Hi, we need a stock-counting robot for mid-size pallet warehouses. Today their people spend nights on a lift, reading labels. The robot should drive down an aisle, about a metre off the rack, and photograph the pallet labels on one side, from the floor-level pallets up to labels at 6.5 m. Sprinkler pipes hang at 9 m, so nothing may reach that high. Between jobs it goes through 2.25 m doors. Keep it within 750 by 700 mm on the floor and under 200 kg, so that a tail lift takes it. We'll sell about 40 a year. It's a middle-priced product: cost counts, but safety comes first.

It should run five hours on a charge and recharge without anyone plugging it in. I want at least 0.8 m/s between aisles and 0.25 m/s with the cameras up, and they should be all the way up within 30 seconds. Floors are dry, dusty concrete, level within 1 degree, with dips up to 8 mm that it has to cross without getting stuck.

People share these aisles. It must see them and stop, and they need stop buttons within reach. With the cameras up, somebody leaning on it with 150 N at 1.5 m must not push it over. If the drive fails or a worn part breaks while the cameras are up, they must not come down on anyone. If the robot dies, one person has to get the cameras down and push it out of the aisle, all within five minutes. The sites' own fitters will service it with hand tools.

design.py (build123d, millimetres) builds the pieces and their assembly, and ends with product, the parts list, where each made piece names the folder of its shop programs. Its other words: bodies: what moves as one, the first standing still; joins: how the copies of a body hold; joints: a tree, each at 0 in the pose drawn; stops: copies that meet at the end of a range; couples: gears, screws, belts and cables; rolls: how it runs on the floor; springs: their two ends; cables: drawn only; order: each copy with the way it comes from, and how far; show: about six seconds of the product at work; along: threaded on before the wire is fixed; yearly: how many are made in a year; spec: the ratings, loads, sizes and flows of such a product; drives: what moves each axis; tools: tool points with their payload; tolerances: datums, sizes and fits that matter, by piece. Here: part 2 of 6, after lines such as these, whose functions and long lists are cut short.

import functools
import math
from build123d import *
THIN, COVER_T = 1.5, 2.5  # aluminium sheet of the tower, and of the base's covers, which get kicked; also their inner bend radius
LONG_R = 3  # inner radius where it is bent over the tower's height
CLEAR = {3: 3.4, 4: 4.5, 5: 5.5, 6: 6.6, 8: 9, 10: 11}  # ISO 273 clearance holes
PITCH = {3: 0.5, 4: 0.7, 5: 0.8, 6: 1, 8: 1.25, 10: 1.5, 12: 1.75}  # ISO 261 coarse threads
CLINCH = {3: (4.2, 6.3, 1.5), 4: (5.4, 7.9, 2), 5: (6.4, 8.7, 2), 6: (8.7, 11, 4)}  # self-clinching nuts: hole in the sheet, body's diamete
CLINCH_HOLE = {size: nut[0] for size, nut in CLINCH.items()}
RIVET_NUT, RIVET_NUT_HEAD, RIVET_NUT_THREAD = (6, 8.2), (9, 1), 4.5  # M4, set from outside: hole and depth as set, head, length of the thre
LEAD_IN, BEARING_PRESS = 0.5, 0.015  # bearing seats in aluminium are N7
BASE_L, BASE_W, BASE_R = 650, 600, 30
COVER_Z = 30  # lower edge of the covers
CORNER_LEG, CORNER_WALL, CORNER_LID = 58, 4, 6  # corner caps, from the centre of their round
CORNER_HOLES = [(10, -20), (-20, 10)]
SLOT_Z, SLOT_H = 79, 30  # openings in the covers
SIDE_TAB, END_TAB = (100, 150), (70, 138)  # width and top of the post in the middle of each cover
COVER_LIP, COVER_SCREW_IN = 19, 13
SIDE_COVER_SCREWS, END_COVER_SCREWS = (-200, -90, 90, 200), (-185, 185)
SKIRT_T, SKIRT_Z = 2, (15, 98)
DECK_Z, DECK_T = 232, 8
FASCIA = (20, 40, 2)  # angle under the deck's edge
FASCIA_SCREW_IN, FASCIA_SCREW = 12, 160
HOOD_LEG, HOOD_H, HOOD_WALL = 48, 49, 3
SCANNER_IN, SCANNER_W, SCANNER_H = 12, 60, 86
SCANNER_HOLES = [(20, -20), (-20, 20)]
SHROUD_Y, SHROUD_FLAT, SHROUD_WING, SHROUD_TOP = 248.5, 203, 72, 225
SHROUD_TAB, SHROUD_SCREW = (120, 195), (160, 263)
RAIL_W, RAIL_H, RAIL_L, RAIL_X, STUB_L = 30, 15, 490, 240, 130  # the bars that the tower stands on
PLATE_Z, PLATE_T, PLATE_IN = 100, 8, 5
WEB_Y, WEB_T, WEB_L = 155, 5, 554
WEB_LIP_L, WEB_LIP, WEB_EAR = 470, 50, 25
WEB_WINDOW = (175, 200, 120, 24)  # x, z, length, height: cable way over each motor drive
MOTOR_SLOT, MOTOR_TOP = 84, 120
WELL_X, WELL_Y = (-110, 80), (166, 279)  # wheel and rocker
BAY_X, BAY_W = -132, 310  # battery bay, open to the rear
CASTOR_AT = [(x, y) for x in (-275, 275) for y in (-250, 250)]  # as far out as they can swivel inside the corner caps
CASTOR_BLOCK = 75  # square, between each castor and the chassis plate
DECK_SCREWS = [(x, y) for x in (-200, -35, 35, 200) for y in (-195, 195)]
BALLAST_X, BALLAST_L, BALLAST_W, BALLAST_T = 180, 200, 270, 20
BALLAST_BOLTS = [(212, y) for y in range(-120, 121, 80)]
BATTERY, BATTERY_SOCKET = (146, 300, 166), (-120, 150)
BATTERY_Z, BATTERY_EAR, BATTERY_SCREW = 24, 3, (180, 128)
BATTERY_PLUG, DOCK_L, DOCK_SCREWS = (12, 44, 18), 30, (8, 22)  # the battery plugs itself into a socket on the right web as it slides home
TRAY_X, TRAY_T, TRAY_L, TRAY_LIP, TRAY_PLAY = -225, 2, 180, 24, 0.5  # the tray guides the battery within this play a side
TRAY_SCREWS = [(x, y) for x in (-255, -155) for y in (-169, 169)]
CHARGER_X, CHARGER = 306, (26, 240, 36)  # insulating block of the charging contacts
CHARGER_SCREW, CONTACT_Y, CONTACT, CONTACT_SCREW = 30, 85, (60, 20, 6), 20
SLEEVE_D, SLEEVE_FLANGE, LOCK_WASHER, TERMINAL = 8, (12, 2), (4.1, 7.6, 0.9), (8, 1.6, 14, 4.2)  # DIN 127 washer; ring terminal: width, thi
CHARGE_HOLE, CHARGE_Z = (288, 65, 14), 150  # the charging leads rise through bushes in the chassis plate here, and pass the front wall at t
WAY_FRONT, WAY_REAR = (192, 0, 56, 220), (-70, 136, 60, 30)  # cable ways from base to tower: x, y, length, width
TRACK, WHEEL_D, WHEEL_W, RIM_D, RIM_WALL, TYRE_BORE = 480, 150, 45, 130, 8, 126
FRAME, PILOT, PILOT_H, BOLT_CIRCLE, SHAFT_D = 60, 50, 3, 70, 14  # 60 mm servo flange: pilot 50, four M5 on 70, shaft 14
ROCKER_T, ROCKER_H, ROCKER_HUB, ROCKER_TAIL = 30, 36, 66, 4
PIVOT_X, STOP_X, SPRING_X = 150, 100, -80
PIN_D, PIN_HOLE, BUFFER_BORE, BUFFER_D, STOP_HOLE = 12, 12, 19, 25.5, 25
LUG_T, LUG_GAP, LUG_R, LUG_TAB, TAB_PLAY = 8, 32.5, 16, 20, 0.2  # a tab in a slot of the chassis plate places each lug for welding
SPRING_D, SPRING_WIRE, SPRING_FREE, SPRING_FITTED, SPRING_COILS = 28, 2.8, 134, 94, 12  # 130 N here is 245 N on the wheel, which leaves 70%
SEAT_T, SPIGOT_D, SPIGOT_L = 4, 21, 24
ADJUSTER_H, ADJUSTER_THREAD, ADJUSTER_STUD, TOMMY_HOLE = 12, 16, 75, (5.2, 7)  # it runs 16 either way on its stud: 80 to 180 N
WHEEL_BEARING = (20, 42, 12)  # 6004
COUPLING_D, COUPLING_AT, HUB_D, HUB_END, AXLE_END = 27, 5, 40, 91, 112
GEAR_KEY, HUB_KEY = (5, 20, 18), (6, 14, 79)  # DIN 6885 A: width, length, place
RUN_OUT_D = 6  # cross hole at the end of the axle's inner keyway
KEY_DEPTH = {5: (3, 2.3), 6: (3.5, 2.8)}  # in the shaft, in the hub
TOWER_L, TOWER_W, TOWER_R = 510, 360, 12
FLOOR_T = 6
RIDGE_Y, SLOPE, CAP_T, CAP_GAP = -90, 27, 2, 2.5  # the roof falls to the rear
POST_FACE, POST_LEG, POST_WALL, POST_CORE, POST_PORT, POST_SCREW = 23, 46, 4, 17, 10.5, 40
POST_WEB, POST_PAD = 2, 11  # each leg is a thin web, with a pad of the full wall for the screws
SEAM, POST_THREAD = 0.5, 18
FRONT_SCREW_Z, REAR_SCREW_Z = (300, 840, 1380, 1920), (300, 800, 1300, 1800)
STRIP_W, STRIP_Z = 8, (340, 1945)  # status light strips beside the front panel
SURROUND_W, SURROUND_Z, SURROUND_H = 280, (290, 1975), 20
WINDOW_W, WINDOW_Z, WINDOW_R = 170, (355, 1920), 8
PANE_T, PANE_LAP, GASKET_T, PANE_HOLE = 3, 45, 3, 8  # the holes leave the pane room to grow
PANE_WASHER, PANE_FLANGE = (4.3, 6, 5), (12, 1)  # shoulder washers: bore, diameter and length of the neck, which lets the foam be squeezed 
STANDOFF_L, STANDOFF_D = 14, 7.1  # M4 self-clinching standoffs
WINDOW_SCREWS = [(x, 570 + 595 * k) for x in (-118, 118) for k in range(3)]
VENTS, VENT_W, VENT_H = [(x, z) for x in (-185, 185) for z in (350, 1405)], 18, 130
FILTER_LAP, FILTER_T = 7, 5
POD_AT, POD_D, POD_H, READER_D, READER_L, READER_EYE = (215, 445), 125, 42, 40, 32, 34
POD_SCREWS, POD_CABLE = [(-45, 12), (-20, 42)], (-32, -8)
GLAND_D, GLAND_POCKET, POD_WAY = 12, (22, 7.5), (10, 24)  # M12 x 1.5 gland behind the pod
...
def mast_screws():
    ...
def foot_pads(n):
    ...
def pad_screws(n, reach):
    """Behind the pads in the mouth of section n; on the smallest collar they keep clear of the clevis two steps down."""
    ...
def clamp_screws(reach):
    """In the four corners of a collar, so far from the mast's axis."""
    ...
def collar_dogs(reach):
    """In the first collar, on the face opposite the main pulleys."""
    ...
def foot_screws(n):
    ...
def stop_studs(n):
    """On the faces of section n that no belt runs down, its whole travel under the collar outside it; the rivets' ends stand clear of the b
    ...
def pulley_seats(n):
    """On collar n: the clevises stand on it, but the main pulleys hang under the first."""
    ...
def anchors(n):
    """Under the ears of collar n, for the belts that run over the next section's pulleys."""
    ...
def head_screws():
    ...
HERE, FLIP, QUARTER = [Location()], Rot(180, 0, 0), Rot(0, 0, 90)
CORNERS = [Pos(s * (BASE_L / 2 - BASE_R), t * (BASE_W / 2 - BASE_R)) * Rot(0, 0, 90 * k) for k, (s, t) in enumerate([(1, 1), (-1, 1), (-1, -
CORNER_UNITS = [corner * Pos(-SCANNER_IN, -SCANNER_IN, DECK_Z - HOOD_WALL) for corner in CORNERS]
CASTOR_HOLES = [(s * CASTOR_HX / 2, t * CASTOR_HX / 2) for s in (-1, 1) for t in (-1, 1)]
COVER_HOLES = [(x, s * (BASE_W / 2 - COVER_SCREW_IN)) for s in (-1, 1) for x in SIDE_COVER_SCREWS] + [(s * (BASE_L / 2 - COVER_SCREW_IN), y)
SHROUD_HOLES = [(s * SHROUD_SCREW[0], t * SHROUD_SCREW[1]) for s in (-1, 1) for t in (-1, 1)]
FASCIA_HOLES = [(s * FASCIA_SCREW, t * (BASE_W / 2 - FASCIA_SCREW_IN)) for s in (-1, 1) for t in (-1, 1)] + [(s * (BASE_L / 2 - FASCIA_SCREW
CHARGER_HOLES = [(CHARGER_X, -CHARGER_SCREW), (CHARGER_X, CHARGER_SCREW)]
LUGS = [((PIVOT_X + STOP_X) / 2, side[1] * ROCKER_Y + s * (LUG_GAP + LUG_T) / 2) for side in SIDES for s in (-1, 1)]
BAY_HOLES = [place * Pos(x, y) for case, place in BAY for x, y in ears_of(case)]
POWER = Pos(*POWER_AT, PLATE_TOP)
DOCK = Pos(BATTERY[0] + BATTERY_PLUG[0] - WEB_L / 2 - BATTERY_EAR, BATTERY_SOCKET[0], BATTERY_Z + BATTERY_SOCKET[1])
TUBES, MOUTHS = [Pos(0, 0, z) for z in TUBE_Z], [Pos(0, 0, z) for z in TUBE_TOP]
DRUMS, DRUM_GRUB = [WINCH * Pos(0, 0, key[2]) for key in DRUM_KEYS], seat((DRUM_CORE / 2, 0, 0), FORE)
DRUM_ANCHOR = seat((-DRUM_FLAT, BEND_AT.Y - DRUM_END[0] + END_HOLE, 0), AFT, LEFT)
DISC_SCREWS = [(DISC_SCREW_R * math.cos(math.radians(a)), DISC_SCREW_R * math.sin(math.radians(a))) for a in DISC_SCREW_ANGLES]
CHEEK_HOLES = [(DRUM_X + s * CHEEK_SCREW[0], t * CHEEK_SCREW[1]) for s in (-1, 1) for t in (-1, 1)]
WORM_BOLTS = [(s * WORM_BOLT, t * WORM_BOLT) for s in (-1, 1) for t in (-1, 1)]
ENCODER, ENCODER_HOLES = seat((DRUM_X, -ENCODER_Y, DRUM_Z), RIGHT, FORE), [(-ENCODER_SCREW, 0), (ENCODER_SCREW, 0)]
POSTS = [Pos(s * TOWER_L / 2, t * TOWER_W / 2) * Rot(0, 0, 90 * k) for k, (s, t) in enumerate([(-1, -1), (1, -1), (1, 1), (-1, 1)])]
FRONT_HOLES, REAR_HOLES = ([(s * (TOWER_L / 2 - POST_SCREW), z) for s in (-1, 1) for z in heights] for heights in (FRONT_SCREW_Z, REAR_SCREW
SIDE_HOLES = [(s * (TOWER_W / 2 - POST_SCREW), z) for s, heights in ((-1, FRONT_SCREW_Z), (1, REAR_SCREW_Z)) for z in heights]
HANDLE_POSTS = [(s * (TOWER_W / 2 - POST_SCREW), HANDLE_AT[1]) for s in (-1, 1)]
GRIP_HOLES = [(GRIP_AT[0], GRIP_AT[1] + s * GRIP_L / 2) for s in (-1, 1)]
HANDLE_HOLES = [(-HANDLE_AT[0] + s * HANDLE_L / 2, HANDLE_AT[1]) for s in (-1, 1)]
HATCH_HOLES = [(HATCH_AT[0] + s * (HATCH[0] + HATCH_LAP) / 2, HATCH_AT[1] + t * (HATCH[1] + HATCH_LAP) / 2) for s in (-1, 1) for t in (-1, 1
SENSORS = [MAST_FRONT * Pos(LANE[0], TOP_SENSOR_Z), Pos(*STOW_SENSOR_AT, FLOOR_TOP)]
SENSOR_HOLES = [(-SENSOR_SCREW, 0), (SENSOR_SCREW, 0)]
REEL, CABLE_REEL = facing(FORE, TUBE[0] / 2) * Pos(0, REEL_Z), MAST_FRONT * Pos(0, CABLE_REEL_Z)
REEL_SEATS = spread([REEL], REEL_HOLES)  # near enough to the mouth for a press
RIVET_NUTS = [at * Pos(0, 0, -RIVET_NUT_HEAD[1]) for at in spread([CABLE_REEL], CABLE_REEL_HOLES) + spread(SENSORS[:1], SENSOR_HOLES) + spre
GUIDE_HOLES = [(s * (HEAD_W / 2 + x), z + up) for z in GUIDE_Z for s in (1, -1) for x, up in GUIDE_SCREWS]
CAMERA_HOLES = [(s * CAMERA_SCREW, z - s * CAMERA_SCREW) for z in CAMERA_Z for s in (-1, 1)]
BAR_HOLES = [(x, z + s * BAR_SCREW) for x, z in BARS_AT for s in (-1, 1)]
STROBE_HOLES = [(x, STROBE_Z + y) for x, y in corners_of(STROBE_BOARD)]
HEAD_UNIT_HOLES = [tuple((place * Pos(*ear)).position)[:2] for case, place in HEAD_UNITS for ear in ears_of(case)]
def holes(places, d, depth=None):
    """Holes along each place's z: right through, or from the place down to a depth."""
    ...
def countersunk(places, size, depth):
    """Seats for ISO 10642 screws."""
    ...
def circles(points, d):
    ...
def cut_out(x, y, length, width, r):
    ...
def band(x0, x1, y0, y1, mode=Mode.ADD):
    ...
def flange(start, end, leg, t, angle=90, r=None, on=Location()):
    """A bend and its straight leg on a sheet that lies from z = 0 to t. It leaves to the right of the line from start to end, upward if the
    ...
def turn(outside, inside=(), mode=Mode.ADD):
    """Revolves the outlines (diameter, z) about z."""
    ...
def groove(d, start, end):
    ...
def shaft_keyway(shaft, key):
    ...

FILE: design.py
def hub_keyway(shaft, width):
    Box(shaft / 2 + KEY_DEPTH[width][1], width, 400, align=(Align.MIN, Align.CENTER, Align.CENTER), mode=Mode.SUBTRACT)


def disc(d, start, end, mode=Mode.ADD):
    with Locations((0, 0, (start + end) / 2)):
        Cylinder(d / 2, abs(end - start), mode=mode)


def square(side, start, end, r, mode=Mode.ADD):
    with BuildSketch(Plane.XY.offset(start)) as outline:
        RectangleRounded(side, side, r)
    extrude(outline.sketch, amount=end - start, mode=mode)


def spigot_side(n):
    return TUBE[n] - 2 * (TUBE_WALL[n] + FIT)


# Base: chassis and covers
def make_chassis_plate():
    with BuildPart() as plate:
        with BuildSketch() as outline:
            RectangleRounded(BASE_L - 2 * PLATE_IN, BASE_W - 2 * PLATE_IN, BASE_R - PLATE_IN)
            band(-BASE_L, BAY_X, -BAY_W / 2, BAY_W / 2, Mode.SUBTRACT)
            Rectangle(MOTOR_SLOT, TRACK, mode=Mode.SUBTRACT)
            for s in (-1, 1):
                band(*WELL_X, s * WELL_Y[0], s * WELL_Y[1], Mode.SUBTRACT)
            fillet(outline.vertices().filter_by(lambda v: abs(v.X) < -BAY_X + 1), 5)
            circles([(CHARGE_HOLE[0], s * CHARGE_HOLE[1]) for s in (-1, 1)], CHARGE_HOLE[2])
            circles([(x + u, y + v) for x, y in CASTOR_AT for u, v in CASTOR_HOLES] + MAST_BOLTS + BALLAST_BOLTS + MAST_DOWELS, 8)
            circles(TRAY_SCREWS + CHARGER_HOLES, 6)
            circles(COVER_HOLES + SHROUD_HOLES, 5)
            with Locations(*LUGS):
                Rectangle(LUG_TAB + 2 * TAB_PLAY, LUG_T + 2 * TAB_PLAY, mode=Mode.SUBTRACT)
        extrude(amount=PLATE_T)
        holes(spread(CORNERS, CORNER_HOLES), 5)
        holes(BAY_HOLES, 4)
        holes(spread([POWER], corners_of(POWER_BOARD)), 3)
    return plate.part


def make_chassis_web():
    half, top = WEB_L / 2 - 2 * WEB_T, DECK_Z - 2 * WEB_T
    with BuildPart() as web:
        with BuildSketch():
            band(-half, half, PLATE_TOP, top)
            cut_out(0, PLATE_TOP, MOTOR_SLOT + 6, 2 * (MOTOR_TOP + 2 - PLATE_TOP), 6)  # arch over the gearbox
            for s in (-1, 1):
                cut_out(s * WEB_WINDOW[0], *WEB_WINDOW[1:], 8)
                circles([(s * DRIVE_X + x, DRIVE_Z) for x, _ in ears_of("drive")], 4)
                circles([(s * (DOCK.position.X + x), DOCK.position.Z) for x in DOCK_SCREWS], CLEAR[4])
        extrude(amount=WEB_T)
        flange((WEB_LIP_L / 2, top), (-WEB_LIP_L / 2, top), WEB_LIP, WEB_T)
        flange((half, PLATE_TOP), (half, top - 12), WEB_EAR, WEB_T)
        flange((-half, top - 12), (-half, PLATE_TOP), WEB_EAR, WEB_T)
        holes([seat((x, DECK_Z, y - WEB_Y), LEFT) for x, y in DECK_SCREWS if y > 0], CLINCH_HOLE[6], WEB_T)
        holes([seat((s * SPRING_X, DECK_Z, ROCKER_Y - WEB_Y), LEFT) for s in (-1, 1)], 10, WEB_T)
        holes([seat((s * WEB_L / 2, BATTERY_SCREW[1], BATTERY_SCREW[0] - WEB_Y), (s, 0, 0)) for s in (-1, 1)], 5, WEB_T)
    return web.part


def make_rocker_lug():
    with BuildPart() as lug:
        with BuildSketch() as outline:
            band(STOP_X - LUG_R, PIVOT_X + LUG_R, -LUG_R, PLATE_Z - AXLE_Z)
            fillet(outline.vertices().group_by(Axis.Y)[0], LUG_R - 2)
            band(LUGS[0][0] - LUG_TAB / 2, LUGS[0][0] + LUG_TAB / 2, 0, PLATE_TOP - AXLE_Z - 1)
            circles([(STOP_X, 0), (PIVOT_X, 0)], PIN_HOLE)
        extrude(amount=LUG_T / 2, both=True)
    return lug.part


def make_ballast():
    with BuildPart() as ballast:
        with BuildSketch():
            RectangleRounded(BALLAST_L, BALLAST_W, 12)
            circles([(x - BALLAST_X, y) for x, y in BALLAST_BOLTS], CLEAR[8])
            circles([(x - BALLAST_X, y) for x, y in MAST_BOLTS if x > 0], CLEAR[8])  # room for the mast bolts' tips
        extrude(amount=BALLAST_T)
    return ballast.part


def make_castor_block():
    with BuildPart() as block:
        Box(CASTOR_BLOCK, CASTOR_BLOCK, PLATE_Z - CASTOR_H, align=LOW)
        holes(spread(HERE, CASTOR_HOLES), CLEAR[8])
    return block.part


def make_battery_tray():
    t, length = TRAY_T, TRAY_L
    half, rise = BATTERY[1] / 2 + TRAY_PLAY - t, PLATE_Z - BATTERY_Z - 3 * t
    with BuildPart() as tray:
        Box(length, 2 * half, t, align=LOW)
        for s in (-1, 1):
            flange((s * length / 2, s * half), (-s * length / 2, s * half), rise, t)
            flange((s * length / 2, 0), (-s * length / 2, 0), TRAY_LIP, t, -90, on=seat((0, s * (half + 2 * t), 2 * t + rise), (0, -s, 0), FORE))
        holes(spread(HERE, [(x - TRAY_X, y) for x, y in TRAY_SCREWS]), CLEAR[6])
    return tray.part


def make_front_wall():
    with BuildPart() as wall:
        with BuildSketch():
            with Locations((0, (PLATE_TOP + 1 + SHROUD_TOP) / 2)):
                RectangleRounded(2 * (WEB_Y + 2 * WEB_T + WEB_EAR), SHROUD_TOP - PLATE_TOP - 1, 3)
            circles([(s * BATTERY_SCREW[0], BATTERY_SCREW[1]) for s in (-1, 1)], CLEAR[5])
            for s in (-1, 1):
                cut_out(s * CHARGE_HOLE[1], PLATE_TOP, CHARGE_HOLE[2] + 4, 2 * (CHARGE_Z + 10 - PLATE_TOP), 6)
        extrude(amount=THIN)
    return wall.part


def make_shroud():
    """The dark wall at the back of the scanning gap."""
    low = PLATE_TOP + 2 * THIN
    with BuildPart() as shroud:
        with BuildSketch():
            band(-SHROUD_FLAT, SHROUD_FLAT, low, SHROUD_TOP)
            circles([(0, AXLE_Z + 8)], WHEEL_D + 16)
        extrude(amount=THIN)
        flange((SHROUD_FLAT, low), (SHROUD_FLAT, SHROUD_TOP), SHROUD_WING, THIN, -45)
        flange((-SHROUD_FLAT, SHROUD_TOP), (-SHROUD_FLAT, low), SHROUD_WING, THIN, -45)
        for a, b in (SHROUD_TAB, (-SHROUD_TAB[1], -SHROUD_TAB[0])):
            flange((a, low), (b, low), COVER_LIP, THIN)
        holes([seat((s * SHROUD_SCREW[0], low, SHROUD_SCREW[1] - SHROUD_Y), LEFT) for s in (-1, 1)], CLEAR[5], 2 * THIN)
    return shroud.part


def base_cover(side, tab, screws):
    half, top, root = side / 2 - BASE_R - CORNER_LEG - 1, PLATE_TOP - COVER_T, tab[0] / 2 + 3
    with BuildPart() as cover:
        with BuildSketch() as outline:
            band(-half, half, COVER_Z, top)
            band(-tab[0] / 2, tab[0] / 2, top, tab[1])
            fillet(outline.vertices().group_by(Axis.Y)[-1], 6)
            for s in (-1, 1):
                cut_out(s * (root - 1.5), top, 3, 6, 1.4)  # bend relief
                cut_out(s * (root + half - 14) / 2, SLOT_Z, half - 14 - root, SLOT_H, 4)
        extrude(amount=COVER_T)
        flange((half, top), (root, top), COVER_LIP, COVER_T, -90)
        flange((-root, top), (-half, top), COVER_LIP, COVER_T, -90)
        holes([seat((x, PLATE_TOP + COVER_T, COVER_T - COVER_SCREW_IN), LEFT) for x in screws], CLEAR[5], COVER_T)
    return cover.part


def make_side_cover():
    return base_cover(BASE_L, SIDE_TAB, SIDE_COVER_SCREWS)


def make_end_cover():
    return base_cover(BASE_W, END_TAB, END_COVER_SCREWS)


def skirt(side, windows):
    with BuildPart() as strip:
        with BuildSketch():
            with Locations((0, sum(SKIRT_Z) / 2)):
                RectangleRounded(side - 2 * (BASE_R + CORNER_LEG + 1), SKIRT_Z[1] - SKIRT_Z[0], 2)
            for y in windows:
                cut_out(y, SLOT_Z, CONTACT[0] + 2, CONTACT[1] + 2, 2)
        extrude(amount=-SKIRT_T)
    return strip.part


def make_side_skirt():
    return skirt(BASE_L, [])


def make_end_skirt():
    return skirt(BASE_W, [-CONTACT_Y, CONTACT_Y])


def corner_shell(leg, wall, low, lid, top):
    """Two walls round a corner of the base, under a lid whose inner corner is cut off."""
    for inset, start, end, mode in ((0, low, top, Mode.ADD), (wall, low, lid, Mode.SUBTRACT)):
        with BuildSketch(Plane.XY.offset(start)) as outline:
            reach = BASE_R - inset
            Polygon((reach, reach), (-leg, reach), (-leg, 24 - leg), (24 - leg, -leg), (reach, -leg), align=None)
            fillet(outline.vertices().sort_by(Axis((0, 0, 0), (1, 1, 0)))[-1], reach)
        extrude(outline.sketch, amount=end - start, mode=mode)


def make_corner_cap():
    with BuildPart() as cap:
        corner_shell(CORNER_LEG, CORNER_WALL, COVER_Z, PLATE_TOP, PLATE_TOP + CORNER_LID)
        holes(spread(HERE, CORNER_HOLES), CLEAR[5])
    return cap.part


def make_corner_hood():
    with BuildPart() as hood:
        corner_shell(HOOD_LEG, HOOD_WALL, DECK_Z - HOOD_H, DECK_Z - HOOD_WALL, DECK_Z)
        holes(spread([Pos(-SCANNER_IN, -SCANNER_IN)], SCANNER_HOLES, DECK_Z), CLEAR[4])
    return hood.part


def fascia(side):
    """Origin under the deck's edge; the angle's legs point inward (+y) and down."""
    with BuildPart() as angle:
        with BuildSketch(Plane.YZ):
            band(0, FASCIA[0], -FASCIA[2], 0)
            band(0, FASCIA[2], -FASCIA[1], 0)
        extrude(amount=side / 2 - BASE_R - HOOD_LEG - 1, both=True)
        holes([Pos(s * FASCIA_SCREW, FASCIA_SCREW_IN) for s in (-1, 1)], CLEAR[4])
    return angle.part


def make_side_fascia():
    return fascia(BASE_L)


def make_end_fascia():
    return fascia(BASE_W)


def make_deck():
    with BuildPart() as deck:
        with BuildSketch():
            RectangleRounded(BASE_L, BASE_W, BASE_R)
            cut_out(0, 0, TUBE[0] + 6, TUBE[0] + 6, 5)
            cut_out(*WAY_FRONT, 12)
            cut_out(*WAY_REAR, 12)
            circles(TOWER_BOLTS, 8)
            circles(CHEEK_HOLES, CLEAR[8])
            circles(FASCIA_HOLES, 4)
        extrude(amount=DECK_T)
        countersunk(spread(HERE, DECK_SCREWS, DECK_T), 6, DECK_T)
        countersunk(spread(CORNER_UNITS, SCANNER_HOLES, DECK_T + HOOD_WALL - DECK_Z), 4, DECK_T)
    return deck.part


def make_charger_block():
    with BuildPart() as block:
        Box(*CHARGER, align=HIGH)
        holes([Pos(0, y) for _, y in CHARGER_HOLES], CLEAR[6])
        for s in (-1, 1):
            holes([seat((0, s * CONTACT_Y + t * CONTACT_SCREW, SLOT_Z - PLATE_Z), FORE) for t in (-1, 1)], SLEEVE_D)
    return block.part


def make_charging_contact():
    with BuildPart() as contact:
        Box(*CONTACT, align=LOW)
        holes([Pos(s * CONTACT_SCREW, 0) for s in (-1, 1)], 4)
    return contact.part


def make_contact_sleeve():
    """Carries the charging current and the screw's preload through the block, so that no plastic is clamped."""
    return turned(SLEEVE)


# Wheel drives
def make_rocker():
    with BuildPart() as rocker:
        with BuildSketch() as outline:
            Rectangle(ROCKER_HUB, ROCKER_HUB)
            band(0, PIVOT_X + ROCKER_H / 2, -ROCKER_H / 2, ROCKER_H / 2)
            band(SPRING_X - 24, 0, -ROCKER_H / 2, ROCKER_TAIL)
            fillet(outline.vertices().filter_by(lambda v: v.X < PIVOT_X and not (abs(v.X) < ROCKER_HUB and abs(v.Y) < ROCKER_H / 2 + 1)), 6)
            fillet(outline.vertices().filter_by(lambda v: abs(v.X) < ROCKER_HUB and abs(v.Y) < ROCKER_H / 2 + 1), 7)
            fillet(outline.vertices().group_by(Axis.X)[-1], ROCKER_H / 2 - 2)
            circles([(0, 0)], PILOT)
            circles(FLANGE_HOLES, CLEAR[5])
            circles([(STOP_X, 0)], STOP_HOLE)
            circles([(PIVOT_X, 0)], BUSH_OD)
        extrude(amount=ROCKER_T / 2, both=True)
        chamfer(rocker.edges().filter_by(GeomType.CIRCLE).filter_by(lambda e: round(2 * e.radius, 3) in (PILOT, BUSH_OD) and e.is_closed), LEAD_IN)
        holes([seat((SPRING_X, 0, 0), LEFT)], 6)
    return rocker.part


def make_bearing_housing():
    with BuildPart() as housing:
        turn(*HOUSING)
        holes(spread(HERE, FLANGE_HOLES), CLEAR[5])
    return housing.part


def make_axle():
    with BuildPart() as axle:
        turn(*AXLE)
        disc(SHAFT_D, COUPLING_AT, AXLE_BORE_END, Mode.SUBTRACT)
        with Locations((0, 0, AXLE_SLOT_END)):  # the wall over this keyway keeps the gearbox's key in
            Box(SHAFT_D / 2 + KEY_DEPTH[GEAR_KEY[0]][1], GEAR_KEY[0], AXLE_SLOT_END, align=(Align.MIN, Align.CENTER, Align.MAX), mode=Mode.SUBTRACT)
        holes([seat((COUPLING_D / 2, 0, AXLE_SLOT_END), FORE)], RUN_OUT_D, COUPLING_D / 2)
        shaft_keyway(WHEEL_BEARING[0], HUB_KEY)
    return axle.part


def make_wheel():
    with BuildPart() as wheel:
        turn(*WHEEL)
        groove(*TYRE_BED)
        hub_keyway(WHEEL_BEARING[0], HUB_KEY[0])
    return wheel.part


def turned(outlines, *grooves):
    with BuildPart() as piece:
        turn(*outlines)
        for cut in grooves:
            groove(*cut)
    return piece.part


def make_axle_spacer():
    return turned(SPACER)


def make_rocker_pin():
    return turned([ROCKER_PIN], ROCKER_GROOVE)


def make_spring_seat():
    return turned(SEAT)


def make_spring_adjuster():
    """The spring's upper seat: a nut on a fixed stud, turned by a tommy bar and held by a locknut."""
    with BuildPart() as adjuster:
        turn(*ADJUSTER)
        holes(HERE, 10)
        disc(CLEAR[10], -SPIGOT_L, ADJUSTER_H - ADJUSTER_THREAD, Mode.SUBTRACT)
        holes([Rot(0, 0, 90 * k) * seat((SPRING_D / 2 + 1, 0, ADJUSTER_H / 2), FORE) for k in range(4)], *TOMMY_HOLE)
    return adjuster.part


def ring(bore, outside, length):
    with BuildPart() as tube:
        disc(outside, 0, length)
        disc(bore, 0, length, Mode.SUBTRACT)
    return tube.part


def make_stop_sleeve():
    """Drawn as cut, before it is pressed into the rocker."""
    return ring(BUFFER_BORE, BUFFER_D, ROCKER_T)


def make_rocker_spring():
    """The room that its coils take, as fitted."""
    return ring(SPRING_D - 2 * SPRING_WIRE, SPRING_D, SPRING_FITTED)


# Tower
def tower_rail(length, middle, bolts):
    with BuildPart() as rail:
        Box(RAIL_W, length, RAIL_H, align=LOW)
        holes([Pos(0, y - middle) for y in bolts], CLEAR[8])
    return rail.part


def make_tower_rail():
    return tower_rail(RAIL_L, 0, [y for x, y in TOWER_BOLTS if x > 0])


def make_stub_rail():
    return tower_rail(STUB_L, (RAIL_L - STUB_L) / 2, [y for x, y in TOWER_BOLTS if x == 0 and y > 0])


def make_floor_frame():
    with BuildPart() as frame:
        with BuildSketch():
            RectangleRounded(TOWER_L, TOWER_W, TOWER_R)
            cut_out(sum(FLOOR_OPENING[:2]) / 2, 0, FLOOR_OPENING[1] - FLOOR_OPENING[0], 2 * FLOOR_OPENING[2], 6)
            cut_out(*WAY_FRONT, 12)
            cut_out(*WAY_REAR, 12)
            circles(TOWER_BOLTS, CLEAR[8])
            circles(PANEL_SCREWS, 5)
            circles([(STOW_SENSOR_AT[0] + x, STOW_SENSOR_AT[1]) for x, _ in SENSOR_HOLES], 4)
            circles([(RESCUE_AT[0] + x, RESCUE_AT[1]) for x, _ in ears_of("rescue")], 4)
        extrude(amount=FLOOR_T)
        countersunk([post * Pos(POST_PORT, POST_PORT) * FLIP for post in POSTS], 6, FLOOR_T)
    return frame.part


def post_section():
    """Corner extrusion: a rounded face, a rebate for each panel, and a screw port. The origin is the tower's corner."""
    back, web, pad = THIN + POST_WALL, THIN + POST_WEB, POST_LEG - POST_PAD
    leg = [(POST_FACE, 0), (POST_FACE, THIN), (POST_LEG, THIN), (POST_LEG, back), (pad, back), (pad - back + web, web), (POST_CORE, web)]
    with BuildSketch() as section:
        Polygon((0, 0), *leg, (POST_CORE, POST_CORE), *[(v, u) for u, v in leg[::-1]], align=None)
        for corner, r in (((0, 0), TOWER_R), ((POST_CORE, POST_CORE), POST_CORE - POST_PORT)):
            fillet(section.vertices().sort_by_distance((*corner, 0))[0], r)
        circles([(POST_PORT, POST_PORT)], 6 - PITCH[6])
    return section.sketch


def corner_post(place, heights, lead):
    with BuildPart() as post:
        with BuildSketch(Plane.XY.offset(FLOOR_TOP)):
            add(post_section())
        extrude(amount=WALL_TOP - FLOOR_TOP)
        if place.position.Y > RIDGE_Y:
            split(bisect_by=Plane(place.inverse() * Pos(0, RIDGE_Y, WALL_TOP) * Rot(-SLOPE, 0, 0)), keep=Keep.BOTTOM)
        holes([Pos(POST_PORT, POST_PORT, FLOOR_TOP) * FLIP], 6, POST_THREAD)
        both_legs = lambda along, z: [seat((along, THIN, z), RIGHT), seat((THIN, along, z), AFT)]
        for d, along, z in [(4, POST_SCREW, z) for z in heights] + lead:
            holes(both_legs(along, z), d, POST_WALL)
        for z in RING_Z:
            countersunk(both_legs(POST_SCREW, z + RING_T - RING_SCREW_DOWN), 4, POST_WALL)
    return post.part


def make_front_post():
    return corner_post(POSTS[0], (*FRONT_SCREW_Z, HANDLE_AT[1]), [(4.5, POST_FACE + STRIP_W / 2, STRIP_Z[0] + 10)])


def make_leading_rear_post():
    return corner_post(POSTS[2], REAR_SCREW_Z, [])


def make_trailing_rear_post():
    return corner_post(POSTS[3], (*REAR_SCREW_Z, HANDLE_AT[1]), [])


def ring_frame(ways, screws, d):
    """Open to the front, where the head passes."""
    t, half, wide = RING_T, TOWER_L / 2 - THIN - POST_WALL - 2 * RING_T, TOWER_W / 2 - POST_CORE - 2
    with BuildPart() as frame:
        with BuildSketch() as outline:
            Rectangle(2 * half, 2 * wide)
            band(*RING_OPENING, -TOWER_W, TUBE[0] / 2 + 2, Mode.SUBTRACT)
            fillet(outline.vertices().filter_by(lambda v: abs(v.X) < half - 1), 8)
            circles(screws, d)
            for x in ways:
                cut_out(x, *WAY_FRONT[1:], 12)
        extrude(amount=t)
        for s in (-1, 1):
            flange((s * half, -s * wide), (s * half, s * wide), RING_LIP, t, -90)
        holes([seat((0, s * (TOWER_W / 2 - POST_SCREW), t - RING_SCREW_DOWN), FORE) * Pos(0, 0, TOWER_L / 2) for s in (-1, 1)], CLINCH_HOLE[4], TOWER_L)
    return frame.part


def make_ring_frame():
    return ring_frame([-WAY_FRONT[0], WAY_FRONT[0]], PANEL_SCREWS, CLEAR[5])


def make_inner_lid():
    """The top ring frame, which has no cable ways: it roofs the electrics while the cap is up."""
    return ring_frame([], TIE_SCREWS, CLINCH_HOLE[5])

def make_electronics_plate():
    t, half = PANEL_T, PANEL_W / 2
    low, top = FLOOR_TOP + 2 * t, MID_RING_Z - 2 * t
    with BuildPart() as plate:
        with BuildSketch():
            band(-half, half, low, top)
            circles([(0, z + x) for case, z in PANEL_UNITS for x, _ in ears_of(case)], CLINCH_HOLE[4])
        extrude(amount=t)
        flange((half, top), (-half, top), PANEL_LIP, t)
        flange((-half, low), (half, low), PANEL_LIP, t)
        holes([seat((y, MID_RING_Z, x - PANEL_X), LEFT) for x, y in PANEL_SCREWS], CLINCH_HOLE[5], t)
        holes([seat((y, FLOOR_TOP + t, x - PANEL_X), LEFT) for x, y in PANEL_SCREWS], CLEAR[5], t)
    return plate.part


def make_front_panel():
    half = TOWER_L / 2 - POST_FACE - SEAM
    with BuildPart() as panel:
        with BuildSketch():
            band(-half, half, FLOOR_TOP + SEAM, WALL_TOP)
            for s in (-1, 1):
                band(s * (half - STRIP_W), s * half, *STRIP_Z, Mode.SUBTRACT)
            cut_out(0, sum(WINDOW_Z) / 2, WINDOW_W + 30, WINDOW_Z[1] - WINDOW_Z[0] + 30, WINDOW_R)
            for x, z in VENTS:
                cut_out(x, z, VENT_W, VENT_H, 4)
            circles(FRONT_HOLES + GRIP_HOLES + GUIDE_HOLES + [(POD_AT[0] + x, POD_AT[1] + y) for x, y in POD_SCREWS], CLEAR[4])
            circles([(POD_AT[0] + POD_CABLE[0], POD_AT[1] + POD_CABLE[1])], GLAND_D + 0.3)
            circles(WINDOW_SCREWS, STANDOFF_D)
        extrude(amount=THIN)
    return panel.part


def make_rear_panel():
    half = TOWER_L / 2 - POST_FACE - SEAM
    with BuildPart() as panel:
        with BuildSketch():
            band(-half, half, FLOOR_TOP + SEAM, roof(TOWER_W / 2))
            circles(REAR_HOLES, CLEAR[4])
            circles(AERIALS_AT, AERIAL_STUD + 0.5)
            circles([RELEASE_AT], BUTTON_BARREL + 0.2)
            circles([LOCK_AT], LOCK_D + 0.3)  # IEC 60947-5-1 panel hole, with its notch
            with Locations(LOCK_AT):
                band(-LOCK_LUG[0] / 2 - 0.2, LOCK_LUG[0] / 2 + 0.2, 0, LOCK_LUG[1] + 0.3, Mode.SUBTRACT)
            cut_out(*HATCH_AT, *HATCH, 8)
            circles(HATCH_HOLES, CLINCH_HOLE[4])
        extrude(amount=THIN)
    return panel.part


def make_hatch():
    with BuildPart() as hatch:
        with BuildSketch():
            with Locations(HATCH_AT):
                RectangleRounded(HATCH[0] + 2 * HATCH_LAP, HATCH[1] + 2 * HATCH_LAP, 8)
            circles(HATCH_HOLES, CLEAR[4])
        extrude(amount=THIN)
    return hatch.part


def side_outline(s):
    """s: 1 where the panel's x is the robot's y, -1 where it runs the other way."""
    half = TOWER_W / 2 - POST_FACE - SEAM
    points = [(-half, FLOOR_TOP + SEAM), (half, FLOOR_TOP + SEAM), (half, roof(half)), (RIDGE_Y, WALL_TOP), (-half, WALL_TOP)]
    Polygon(*[(s * y, z) for y, z in points][::s], align=None)
    circles([(s * y, z) for y, z in SIDE_HOLES], CLEAR[4])
    circles([(s * STOP_AT[0], STOP_AT[1])], STOP_D + 0.3)  # IEC 60947-5-1 panel hole


def make_control_panel():
    with BuildPart() as panel:
        with BuildSketch():
            side_outline(-1)
            for spots, d in ((LAMPS_AT, LAMP_D), (BUTTONS_AT, BUTTON_BARREL), ([ISOLATOR_AT], ISOLATOR_HOLE)):
                circles([(-y, z) for y, z in spots], d + 0.2)
            circles([(-ISOLATOR_AT[0] + ISOLATOR_PIP[0], ISOLATOR_AT[1])], ISOLATOR_PIP[1] + 0.3)
            circles(HANDLE_HOLES + HANDLE_POSTS, CLEAR[4])
        extrude(amount=THIN)
    return panel.part


def make_handle_stiffener():
    with BuildPart() as bar:
        Box(*STIFFENER, align=HIGH)
        holes([Pos(x, 0) for x, _ in HANDLE_HOLES], CLEAR[4])
    return bar.part


def make_leading_panel():
    with BuildPart() as panel:
        with BuildSketch():
            side_outline(1)
            cut_out(0, DEPTH_CAMERA_Z, 2 * DEPTH_SCREW - 16, DEPTH_CAMERA[1] - 8, 8)
            circles([(s * DEPTH_SCREW, DEPTH_CAMERA_Z) for s in (-1, 1)], CLEAR[4])
        extrude(amount=THIN)
    return panel.part


def window_opening(more=0):
    cut_out(0, sum(WINDOW_Z) / 2, WINDOW_W + 2 * more, WINDOW_Z[1] - WINDOW_Z[0] + 2 * more, WINDOW_R + more)


def make_surround():
    bend = LONG_R + THIN
    half, low, top = SURROUND_W / 2 - bend, SURROUND_Z[0] + bend, SURROUND_Z[1] - bend
    rim, relief = [(-half, low), (half, low), (half, top), (-half, top)], 0.8
    with BuildPart() as surround:
        with BuildSketch():
            band(-half, half, low, top)
            window_opening()
            circles(WINDOW_SCREWS, CLEAR[4])
            circles(rim, 2 * relief)
        extrude(amount=THIN)
        for start, end in zip(map(Vector, rim), map(Vector, rim[1:] + rim[:1])):
            step = (end - start).normalized() * relief
            flange(start + step, end - step, SURROUND_H - bend, THIN, -90, LONG_R)
    return surround.part


def pane_outline():
    with Locations((0, sum(WINDOW_Z) / 2)):
        RectangleRounded(WINDOW_W + 2 * PANE_LAP, WINDOW_Z[1] - WINDOW_Z[0] + PANE_LAP, WINDOW_R)


def make_pane():
    with BuildPart() as pane:
        with BuildSketch():
            pane_outline()
            circles(WINDOW_SCREWS, PANE_HOLE)
        extrude(amount=PANE_T)
    return pane.part


def make_pane_gasket():
    """Drawn as cut, before the surround squeezes it."""
    with BuildPart() as gasket:
        with BuildSketch():
            pane_outline()
            window_opening(2)
            circles(WINDOW_SCREWS, PANE_WASHER[1] - 0.5)  # it grips the washers, and keeps them in the pane until the screws are in
        extrude(amount=GASKET_T)
    return gasket.part


def make_pane_washer():
    """Carries the screw's preload through the pane, which floats between its flange and the foam."""
    bore, neck, length = PANE_WASHER
    with BuildPart() as washer:
        disc(PANE_FLANGE[0], -PANE_FLANGE[1], 0)
        disc(neck, 0, length)
        disc(bore, -PANE_FLANGE[1], length, Mode.SUBTRACT)
    return washer.part


def make_vent_filter():
    with BuildPart() as pad:
        with BuildSketch():
            RectangleRounded(VENT_W + 2 * FILTER_LAP, VENT_H + 2 * FILTER_LAP, 4)
        extrude(amount=-FILTER_T)
    return pad.part


def make_reader_pod():
    """The round housing of the reader for floor-level labels."""
    with BuildPart() as pod:
        disc(POD_D, 0, POD_H)
        fillet(pod.edges().group_by(Axis.Z)[-1], 12)
        with Locations((0, 0, POD_H)):
            Cone(READER_EYE / 2, READER_EYE / 2 + 20, 5, align=HIGH, mode=Mode.SUBTRACT)
        disc(READER_EYE, 0, POD_H, Mode.SUBTRACT)
        turn([(READER_D + 0.6, 0), (READER_D + 0.6, READER_L), (READER_EYE, READER_L + 3.3)], mode=Mode.SUBTRACT)
        with BuildSketch():  # cable way
            SlotCenterPoint([v / 2 for v in POD_CABLE], POD_CABLE, POD_WAY[0])
        extrude(amount=POD_WAY[1], mode=Mode.SUBTRACT)
        holes([Pos(*POD_CABLE) * FLIP], *GLAND_POCKET)  # room for the gland's nut
        with Locations((*POD_CABLE, GLAND_POCKET[1])):
            Cone(GLAND_POCKET[0] / 2, 3, 10, align=LOW, mode=Mode.SUBTRACT)
        holes([place * FLIP for place in spread(HERE, POD_SCREWS)], 5, 10)  # for M4 heat-set inserts
    return pod.part


def bow(length):
    with BuildPart() as rod:
        with BuildLine(Plane.XZ):
            FilletPolyline((-length / 2, 0), (-length / 2, HANDLE_H), (length / 2, HANDLE_H), (length / 2, 0), radius=HANDLE_R)
        with BuildSketch():
            with Locations((-length / 2, 0)):
                Circle(HANDLE_ROD / 2)
        sweep()
    return rod.part


def bow_handle(length):
    rod = bow(length)
    with BuildPart() as handle:
        add(rod)
        holes([Pos(s * length / 2, 0) * FLIP for s in (-1, 1)], 4, HANDLE_THREAD)
    return handle.part


def make_handle():
    return bow_handle(HANDLE_L)


def make_grip():
    return bow_handle(GRIP_L)


# Mast
def make_mast_foot():
    top = MAST_FLANGE + MAST_SPIGOT
    with BuildPart() as foot:
        square(MAST_FOOT, 0, MAST_FLANGE, 10)
        square(spigot_side(0), MAST_FLANGE, top, TUBE_R)
        chamfer(foot.edges().group_by(Axis.Z)[-1], TUBE_LEAD_IN)
        square(MAST_HOLLOW, 0, top, MAST_HOLLOW_R, Mode.SUBTRACT)
        Box(MOTOR_SLOT, MAST_FOOT, MOTOR_TOP - PLATE_TOP, align=LOW, mode=Mode.SUBTRACT)  # room for the wheel motors to rise
        holes(spread(HERE, MAST_BOLTS), CLEAR[8])
        holes(spread(HERE, MAST_DOWELS), 8)
        holes([Pos(0, 0, MAST_FLANGE) * place for place in mast_screws()], 6, (TUBE[0] - MAST_HOLLOW) / 2)
    return foot.part


def mast_tube(n):
    wall, length, here = TUBE_WALL[n], TUBE_TOP[n] - TUBE_Z[n], TUBES[n].inverse()
    with BuildPart() as tube:
        square(TUBE[n], 0, length, TUBE_R)
        square(TUBE[n] - 2 * wall, 0, length, TUBE_R - wall, Mode.SUBTRACT)
        if n < STAGES:
            holes([Pos(0, 0, length) * place for place in pad_screws(n, TUBE[n] / 2)], PAD_SCREW_HOLE, wall)
        else:
            holes([Pos(0, 0, length) * place for place in head_screws()], CLEAR[4], wall)
        if n:
            holes(foot_screws(n), CLEAR[5], wall)
            holes(foot_pads(n), PEG_D, wall)
            holes(stop_studs(n), STOP_STUD[0], wall)
        else:
            holes(mast_screws(), CLEAR[6], wall)
            holes([Pos(0, 0, length) * place for place in collar_dogs(TUBE[0] / 2)], CLEAR[DOG_D], wall)
            holes([here * place for place in RIVET_NUTS], RIVET_NUT[0], wall)
            holes([here * place for place in REEL_SEATS], CLINCH_HOLE[5], wall)
            holes([here * REEL], REEL_NOSE + 0.5, wall)
            holes([here * SENSORS[0]], SENSOR_WINDOW, RIVET_NUT_HEAD[1] + wall)
            holes([lane * seat((TUBE[0] / 2, 0, length - COLLAR_SKIRT - MAIN_DOWN), FORE) for lane in belt_lanes(0)], MAIN_WINDOW, wall)  # the main pulleys reach into the gap
    return tube.part


def section_foot(n):
    with BuildPart() as foot:
        square(TUBE[n], -FOOT_FLANGE, 0, TUBE_R)
        square(spigot_side(n), 0, FOOT_SPIGOT, TUBE_R)
        chamfer(foot.edges().group_by(Axis.Z)[-1], TUBE_LEAD_IN)
        square(TUBE[n] - 2 * FOOT_RIM, -FOOT_FLANGE, FOOT_SPIGOT, FOOT_HOLLOW_R, Mode.SUBTRACT)
        holes(foot_screws(n), 5, FOOT_RIM)
    return foot.part


def pad_recesses(n):
    """Under the lip of collar n, over the rims of the four mouth pads."""
    start, end = TUBE[n + 1] / 2 - PAD_LEG - TUBE_R - 1, TUBE[n] / 2 + FIT
    with BuildSketch() as corners:
        with GridLocations(start + end, start + end, 2, 2):
            RectangleRounded(end - start, end - start, TUBE_R + FIT)
    return corners.sketch


def nut_rooms(n):
    """Under the ears of collar n that hold belt studs."""
    with BuildSketch() as rooms:
        with Locations(*[lane * Pos(TUBE[n] / 2 + COLLAR_WALL + NUT_ROOM / 2, 0) for lane in belt_lanes(n + 1)]):
            RectangleRounded(NUT_ROOM, NUT_ROOM, COLLAR_R)
    return rooms.sketch


def collar(n):
    """On the mouth of section n: two faces carry its pulleys, and the other two the ends of the next section's belts."""
    wall = COLLAR_WALL if n else FIRST_COLLAR_WALL
    a, out, height = TUBE[n] / 2, TUBE[n] / 2 + wall, COLLAR_SKIRT + COLLAR_LIP
    recesses, rooms = pad_recesses(n), nut_rooms(n) if anchors(n) else None
    with BuildPart() as ring:
        with BuildSketch(Plane.XY.offset(-COLLAR_SKIRT)) as outline:
            Rectangle(2 * out, 2 * out)
            chamfer(outline.vertices(), COLLAR_CHAMFER)
            if n == 0:  # wide ears for the main pulleys' hangers, and for the screws that tie the tower to the mast
                band(0, -PULLEY_OUT[0] - HANGER[0] / 2, -LANE[0] - HANGER[1] / 2, LANE[0] + HANGER[1] / 2)
                band(-TIE_SCREWS[1][0] - 8, TIE_SCREWS[1][0] + 8, 0, TIE_SCREWS[1][1] + 8)
            else:
                with Locations(*belt_lanes(n)):
                    band(0, PULLEY_OUT[n] + CLEVIS_L / 2, -CLEVIS_W / 2, CLEVIS_W / 2)
            if anchors(n):
                with Locations(*belt_lanes(n + 1)):
                    band(0, PULLEY_OUT[n + 1] + BELT_R + 6, -ANCHOR_EAR / 2, ANCHOR_EAR / 2)
            if n > 1:
                with Locations(*belt_lanes(n - 1)):  # clears the pulleys of the section below
                    band(a - 1, 2 * a, *((-NOTCH[1], NOTCH[0]) if LANE[n - 1] > 0 else (-NOTCH[0], NOTCH[1])), Mode.SUBTRACT)
            fillet(outline.vertices(), COLLAR_R)
            cut_out(0, 0, *[TUBE[n + 1] + 2 * COLLAR_PLAY] * 2, TUBE_R)
            if n:
                with Locations(*belt_lanes(n)):
                    cut_out(TUBE[n + 1] / 2 + COLLAR_PLAY, 0, *BELT_NOTCH, COLLAR_R)
        extrude(amount=height)
        square(TUBE[n] + 2 * FIT, -COLLAR_SKIRT, 0, TUBE_R + FIT, Mode.SUBTRACT)
        with BuildSketch(Plane.XY.offset(-COLLAR_SKIRT)):
            RectangleRounded(*[TUBE[n] + 2 * (FIT + TUBE_LEAD_IN)] * 2, TUBE_R + FIT + TUBE_LEAD_IN)
        extrude(amount=TUBE_LEAD_IN, taper=45, mode=Mode.SUBTRACT)
        extrude(recesses, amount=PAD_RECESS, mode=Mode.SUBTRACT)
        if rooms:
            extrude(rooms, amount=-COLLAR_SKIRT, mode=Mode.SUBTRACT)
            holes(anchors(n), CLEAR[5])
        holes(pad_screws(n, out), 6, wall)
        holes(clamp_screws(out * math.sqrt(2)), 6, 2 * wall)
        if n:
            holes(spread(pulley_seats(n), CLEVIS_HOLES), 4)
        else:
            holes(spread(pulley_seats(n), HANGER_HOLES), CLEAR[6])
            holes(spread(HERE, TIE_SCREWS), CLEAR[5])
            holes(collar_dogs(out), 6, wall)
    return ring.part


def make_foot_pad():
    """A button whose peg is pressed through a shim into the tube's wall."""
    return turned(FOOT_PAD)


def make_stop_stud():
    return ring(*STOP_STUD)


def make_mouth_pad():
    """An angle in the corner of the gap, whose rim hangs it on the outer tube's end."""
    with BuildPart() as pad:
        for thickness, start, end in ((PAD_T, -PAD_H, 0), (PAD_T + PAD_RIM[0], 0, PAD_RIM[1])):
            with BuildSketch(Plane.XY.offset(start)) as outline:
                band(-PAD_LEG, thickness, 0, thickness)
                band(0, thickness, -PAD_LEG, thickness)
                fillet(outline.vertices().filter_by(lambda v: abs(v.X - v.Y) < 0.01), PAD_R)
            extrude(amount=end - start)
        chamfer(pad.edges().group_by(Axis.Z)[0], TUBE_LEAD_IN)
    return pad.part


def make_pulley_clevis():
    with BuildPart() as clevis:
        with BuildSketch(Plane.YZ):
            band(-CLEVIS_W / 2, CLEVIS_W / 2, 0, CLEVIS_H)
            band(CLEVIS_T - CLEVIS_W / 2, CLEVIS_W / 2 - CLEVIS_T, CLEVIS_T, CLEVIS_H, Mode.SUBTRACT)
        extrude(amount=CLEVIS_L / 2, both=True)
        holes(spread(HERE, CLEVIS_HOLES), CLEAR[4])
        holes([seat((0, 0, PULLEY_UP), LEFT)], PULLEY_BEARING[0] - PIN_PRESS)
        holes([seat((0, 0, KEEPER_UP), LEFT)], KEEPER_D - DOWEL_PRESS)
    return clevis.part


def make_pulley():
    return turned(PULLEY, PULLEY_TREAD)


def make_pulley_pin():
    return turned([PULLEY_PIN], *PULLEY_GROOVES)


def make_main_pin():
    return turned([MAIN_PIN], *MAIN_GROOVES)


def make_main_hanger():
    with BuildPart() as hanger:
        Box(*HANGER, align=HIGH)
        with Locations((0, 0, -HANGER_BASE)):
            Box(HANGER[0], HANGER[1] - 2 * HANGER_LEG, HANGER[2], align=HIGH, mode=Mode.SUBTRACT)
        holes(spread(HERE, HANGER_HOLES), 6)
        holes([seat((0, 0, -MAIN_DOWN), LEFT)], MAIN_BEARING[0] - PIN_PRESS)
    return hanger.part


def make_main_pulley():
    return turned(MAIN_PULLEY, MAIN_TREAD)


# Winch
def make_winch_cheek():
    low = DECK_TOP + CHEEK_T + CHEEK_R
    with BuildPart() as cheek:
        with BuildSketch() as outline:
            band(-CHEEK_W / 2, CHEEK_W / 2, low, DRUM_Z + WORM_HALF + 2)
            fillet(outline.vertices().group_by(Axis.Y)[-1], 20)
            circles([(0, DRUM_Z)], WINCH_SHAFT + 10)
            cut_out(0, *CHEEK_WINDOW, 12)
            circles([(0, DRUM_Z + s * UNIT_E / 2) for s in (-1, 1)], 10)
            circles([Pos(0, DRUM_Z) * Rot(0, 0, WORM_TILT) * Pos(*bolt) for bolt in WORM_BOLTS], CLEAR[8])
            circles([(x, DRUM_Z) for x, _ in ENCODER_HOLES], 4)
        extrude(amount=CHEEK_T)
        flange((-CHEEK_W / 2, low), (CHEEK_W / 2, low), CHEEK_FOOT, CHEEK_T, r=CHEEK_R)
        holes([seat((s * CHEEK_SCREW[0], DECK_TOP + CHEEK_T, CHEEK_SCREW[1] - CHEEK_Y), LEFT) for s in (-1, 1)], 8, CHEEK_T)
    return cheek.part


def make_drum():
    """A flange, the belt's bed with the flat for its end plate, and a spigot for the disc."""
    beyond = BEND_END * 1.2
    with BuildPart() as drum:
        turn(*DRUM)
        with BuildSketch(Plane.XY.offset(-DRUM_W / 2)):
            with BuildLine():
                RadiusArc((-DRUM_FLAT, BEND_AT.Y), BEND_END, DRUM_BEND)
                Polyline(BEND_END, beyond, (beyond.X, DRUM_CORE), (-DRUM_CORE, DRUM_CORE), (-DRUM_CORE, -DRUM_CORE), (-DRUM_FLAT, -DRUM_CORE), (-DRUM_FLAT, BEND_AT.Y))
            make_face()
        extrude(amount=DRUM_W, dir=UP, mode=Mode.SUBTRACT)
        hub_keyway(WINCH_SHAFT, DRUM_KEYS[0][0])
        holes([DRUM_ANCHOR], 6, DRUM_END_THREAD)
        holes(spread(HERE, DISC_SCREWS, DRUM_W / 2), 4, DISC_THREAD)
        holes([DRUM_GRUB], 6, (DRUM_CORE - WINCH_SHAFT) / 2)  # a set screw bears on the key
    return drum.part


def make_drum_disc():
    with BuildPart() as flange_disc:
        with BuildSketch():
            Circle(DRUM_FLANGE / 2)
            circles([(0, 0)], DRUM_SPIGOT + 0.5)
            circles(DISC_SCREWS, CLEAR[4])
        extrude(amount=DRUM_DISC_T)
    return flange_disc.part


def make_drum_shoe():
    """Clamps the belt's end plate on the flat, and reaches on over the belt's first bend."""
    over_plate, over_belt = DRUM_BEND + END_T, DRUM_BEND + MAIN_BELT_T + SHOE_GAP
    with BuildPart() as shoe:
        with BuildSketch():
            Circle(DRUM_CORE / 2)
            band(-SHOE_TIP, DRUM_CORE, -DRUM_CORE, DRUM_CORE, Mode.SUBTRACT)
            with Locations(BEND_AT):
                band(-over_plate, 0, -DRUM_CORE, 0, Mode.SUBTRACT)
                circles([(0, 0)], 2 * over_belt)
                Polygon((0, 0), Vector(-over_belt, 0).rotate(Axis.Z, -math.degrees(math.acos(over_belt / over_plate))), (-over_plate, 0), align=None, mode=Mode.SUBTRACT)
        extrude(amount=SHOE_W / 2, both=True)
        holes([DRUM_ANCHOR], CLEAR[6])
        holes([DRUM_ANCHOR * Pos(0, 0, END_T + SHOE_FLOOR) * FLIP], SHOE_SUNK, DRUM_CORE)
    return shoe.part


def make_drum_shaft():
    with BuildPart() as shaft:
        turn(*DRUM_SHAFT)
        for key in (*DRUM_KEYS, WORM_KEY):
            shaft_keyway(WINCH_SHAFT, key)
    return shaft.part


# Head
def make_head_arm():
    """Plugs the top section, and reaches over the pulleys to the rail; its ear holds the head's cable."""
    a, (ear_x, ear_y) = TUBE[STAGES] / 2, HEAD_CABLE_AT
    with BuildPart() as arm:
        with BuildSketch() as outline:
            band(-a, a, -HEAD_Y, a)
            band(-ARM_BAR[0] / 2, 0, -HEAD_Y, ARM_BAR[1] - HEAD_Y)
            band(0, ARM_BAR[0] / 2, -HEAD_Y, ear_y)
            band(0, ear_x + ARM_EAR, ear_y - ARM_EAR, ear_y + ARM_EAR)
            fillet(outline.vertices().filter_by(lambda v: -a - 1 < v.X < ear_x and -HEAD_Y + 1 < v.Y < 0), 8)
            fillet(outline.vertices().filter_by(lambda v: v.X < -2 * a or v.X > ear_x or not -HEAD_Y + 1 < v.Y < 0), TUBE_R)
        extrude(amount=ARM_T)
        square(spigot_side(STAGES), -FOOT_SPIGOT, 0, TUBE_R)
        chamfer(arm.edges().group_by(Axis.Z)[0], TUBE_LEAD_IN)
        holes(HERE, ARM_HOLE)
        holes(head_screws(), 4, FOOT_RIM)
        holes([seat((x, -HEAD_Y, ARM_T / 2), RIGHT) for x in ARM_SCREWS], 5, ARM_BAR[1])
        holes(spread(HERE, CAP_POSTS), CLEAR[5])
        holes([Pos(*HEAD_CABLE_AT)], GLAND_D)  # M12 x 1.5
    return arm.part


def make_head_guide():
    """A funnel that leads one side of the descending rail into the tower, and then steadies it. It serves left and right."""
    def way_in(more):
        band(-2 * GUIDE_HOOK, GUIDE_PLAY + more, -HEAD_DEPTH / 2 - GUIDE_PLAY - more, HEAD_DEPTH / 2 + GUIDE_PLAY + more)

    with BuildPart() as guide:
        with BuildSketch():
            band(-GUIDE_HOOK, GUIDE_BACK, -GUIDE_HALF, GUIDE_HALF)
        extrude(amount=GUIDE_H)
        for z, more in ((0, 2 * GUIDE_PLAY), (4 * GUIDE_PLAY, 0), (GUIDE_THROAT, 0), (GUIDE_H, GUIDE_FLARE)):
            with BuildSketch(Plane.XY.offset(z)):
                way_in(more)
        loft(ruled=True, mode=Mode.SUBTRACT)
        holes([seat((x, s * GUIDE_HALF, z), (0, s, 0)) for s in (-1, 1) for x, z in GUIDE_SCREWS], 5, 10)  # for M4 heat-set inserts
    return guide.part


def make_head_rail():
    bend = LONG_R + THIN
    half, low, top = HEAD_W / 2 - bend, HEAD_Z + bend, CAP_Z - bend
    with BuildPart() as rail:
        with BuildSketch():
            band(-half, half, low, top)
            circles([(x, ARM_TOP - ARM_T / 2) for x in ARM_SCREWS], CLEAR[5])
            circles([(0, HEAD_CABLE_Z)], RAIL_BUSH[0])
            circles(CAMERA_HOLES + STROBE_HOLES, CLEAR[3])
            circles(BAR_HOLES + HEAD_UNIT_HOLES, CLINCH_HOLE[3])
        extrude(amount=THIN)
        flange((half, low), (half, top), HEAD_SIDE, THIN, r=LONG_R)
        flange((-half, top), (-half, low), HEAD_SIDE, THIN, r=LONG_R)
        flange((HEAD_TAB / 2, top), (-HEAD_TAB / 2, top), HEAD_LIP, THIN, r=LONG_R)  # carries the cap
        flange((STOW_SENSOR_AT[0] - HEAD_TAB / 2, low), (STOW_SENSOR_AT[0] + HEAD_TAB / 2, low), HEAD_LIP, THIN, r=LONG_R)  # flag for the stowed switch
        with BuildSketch(Plane.YZ):  # tapered tips, which find the funnels
            Polygon((low, HEAD_DEPTH), (low, HEAD_DEPTH - HEAD_TIP[0]), (low + HEAD_TIP[1], HEAD_DEPTH), align=None)
        extrude(amount=HEAD_W / 2, both=True, mode=Mode.SUBTRACT)
        holes([seat((HEAD_W / 2, LOOKOUT_AT[1], THIN + LOOKOUT_EYE[1]), FORE)], LOOKOUT_EYE[0], THIN)
        holes([seat((x, CAP_Z, -y - HEAD_Y), LEFT) for x, y in CAP_SCREWS], CLINCH_HOLE[4], THIN)
    return rail.part


def make_cap():
    """The tower's roof, which rises with the head."""
    half = TOWER_L / 2
    with BuildPart() as cap:
        with BuildSketch():
            band(-half, half, -TOWER_W / 2, RIDGE_Y)
            circles(CAP_POSTS, CLEAR[5])
            circles(CAP_SCREWS, CLEAR[4])
            circles([(RANGER_X, -HEAD_Y - THIN - CASES["ranger"][2] / 2)], 16)  # for the upward range sensor
        extrude(amount=CAP_T)
        flange((half, RIDGE_Y), (-half, RIDGE_Y), round((TOWER_W / 2 - RIDGE_Y) / math.cos(math.radians(SLOPE))) - 2, CAP_T, -SLOPE)
        across = cap.edges().filter_by(lambda e: abs(e.length - CAP_T) < 0.01 and not -TOWER_W / 2 + 5 < e.center().Y < TOWER_W / 2 - 5)
        fillet(across, TOWER_R)
    return cap.part


def make_cap_post():
    with BuildPart() as post:
        disc(CAP_POST_D, 0, CAP_Z - ARM_TOP)
        holes([FLIP, Pos(0, 0, CAP_Z - ARM_TOP)], 5, CAP_POST_THREAD)
    return post.part


def bare_board(size, points):
    with BuildPart() as board:
        with BuildSketch():
            Rectangle(*size)
            circles(points, 3.2)
        extrude(amount=BOARD_T)
    return board.part


def make_light_bar():
    return bare_board(BAR, [(0, -BAR_SCREW), (0, BAR_SCREW)])


def make_strobe_board():
    return bare_board(STROBE_BOARD, corners_of(STROBE_BOARD))


def make_power_board():
    return bare_board(POWER_BOARD, corners_of(POWER_BOARD))


def make_board_guard():
    with BuildPart() as guard:
        with BuildSketch():
            RectangleRounded(*POWER_BOARD, 3)
            circles(corners_of(POWER_BOARD), CLEAR[3])
            for window in GUARD_WINDOWS:
                cut_out(*window, 3)
        extrude(amount=GUARD_T)
    return guard.part


def make_tube_0():
    return mast_tube(0)


def make_tube_1():
    return mast_tube(1)


def make_tube_2():
    return mast_tube(2)


def make_tube_3():
    return mast_tube(3)


def make_tube_4():
    return mast_tube(4)


def make_tube_5():
    return mast_tube(5)

def make_tube_6():
    return mast_tube(6)


def make_foot_1():
    return section_foot(1)


def make_foot_2():
    return section_foot(2)


def make_foot_3():
    return section_foot(3)


def make_foot_4():
    return section_foot(4)


def make_foot_5():
    return section_foot(5)


def make_foot_6():
    return section_foot(6)


def make_collar_0():
    return collar(0)


def make_collar_1():
    return collar(1)


def make_collar_2():
    return collar(2)


def make_collar_3():
    return collar(3)


def make_collar_4():
    return collar(4)


def make_collar_5():
    return collar(5)


# Bought parts
def hexagon(across, start, end, mode=Mode.ADD):
    with BuildSketch(Plane.XY.offset(start)) as outline:
        RegularPolygon(across / 2, 6, major_radius=False)
    extrude(outline.sketch, amount=end - start, mode=mode)


@functools.cache
def make_screw(name):
    """ISO 4762, 7380, 4026 or 10642 by its name."""
    standard, size = name.split(" M")
    d, length = (int(v) for v in size.split("x"))
    key = dict(zip((3, 4, 5, 6, 8, 10), (2.5, 3, 4, 5, 6, 8) if standard == "ISO4762" else (2, 2.5, 3, 4, 5, 6)))[d]
    shank = [(0.8 * d, -length), (d, 0.1 * d - length)]
    if standard == "ISO4762":
        head, top = {3: 5.5, 4: 7, 5: 8.5, 6: 10, 8: 13, 10: 16}[d], d
        outline = [(d, 0), (head, 0), (head, 0.9 * d), (0.9 * head, d)]
    elif standard == "ISO7380":
        head, top = {3: 5.7, 4: 7.6, 5: 9.5, 6: 10.5, 8: 14}[d], 0.55 * d
        outline = [(d, 0), (head, 0), (head, 0.15 * top), (0.85 * head, 0.55 * top), (0.5 * head, top)]
    elif standard == "ISO4026":
        key, top, outline = d / 2, 0, [(d, 0)]
    else:
        top, outline = 0, [(d, -0.62 * d), (2.24 * d, 0)]
    with BuildPart() as screw:
        turn(shank + outline)
        hexagon(key, top - min(0.45 * d, 0.4 * length + top), top, Mode.SUBTRACT)
    return screw.part


def make_dog_screw():
    """ISO 4028 M6; origin on its socket's face."""
    with BuildPart() as screw:
        add(make_screw(f"ISO4026 M6x{DOG_SCREW_L - DOG_L}"))
        disc(DOG_D, -DOG_SCREW_L, DOG_L - DOG_SCREW_L)
    return screw.part


@functools.cache
def make_nut(d, across, height, collar=0):
    with BuildPart() as nut:
        hexagon(across, 0, height)
        if collar:
            disc(0.9 * across, height, height + collar)
        holes(HERE, d)
    return nut.part


@functools.cache
def make_clinch_nut(size):
    hole, body, height = CLINCH[size]
    with BuildPart() as nut:
        disc(body, 0, height)
        disc(hole, -0.9, 0)
        holes(HERE, size)
    return nut.part
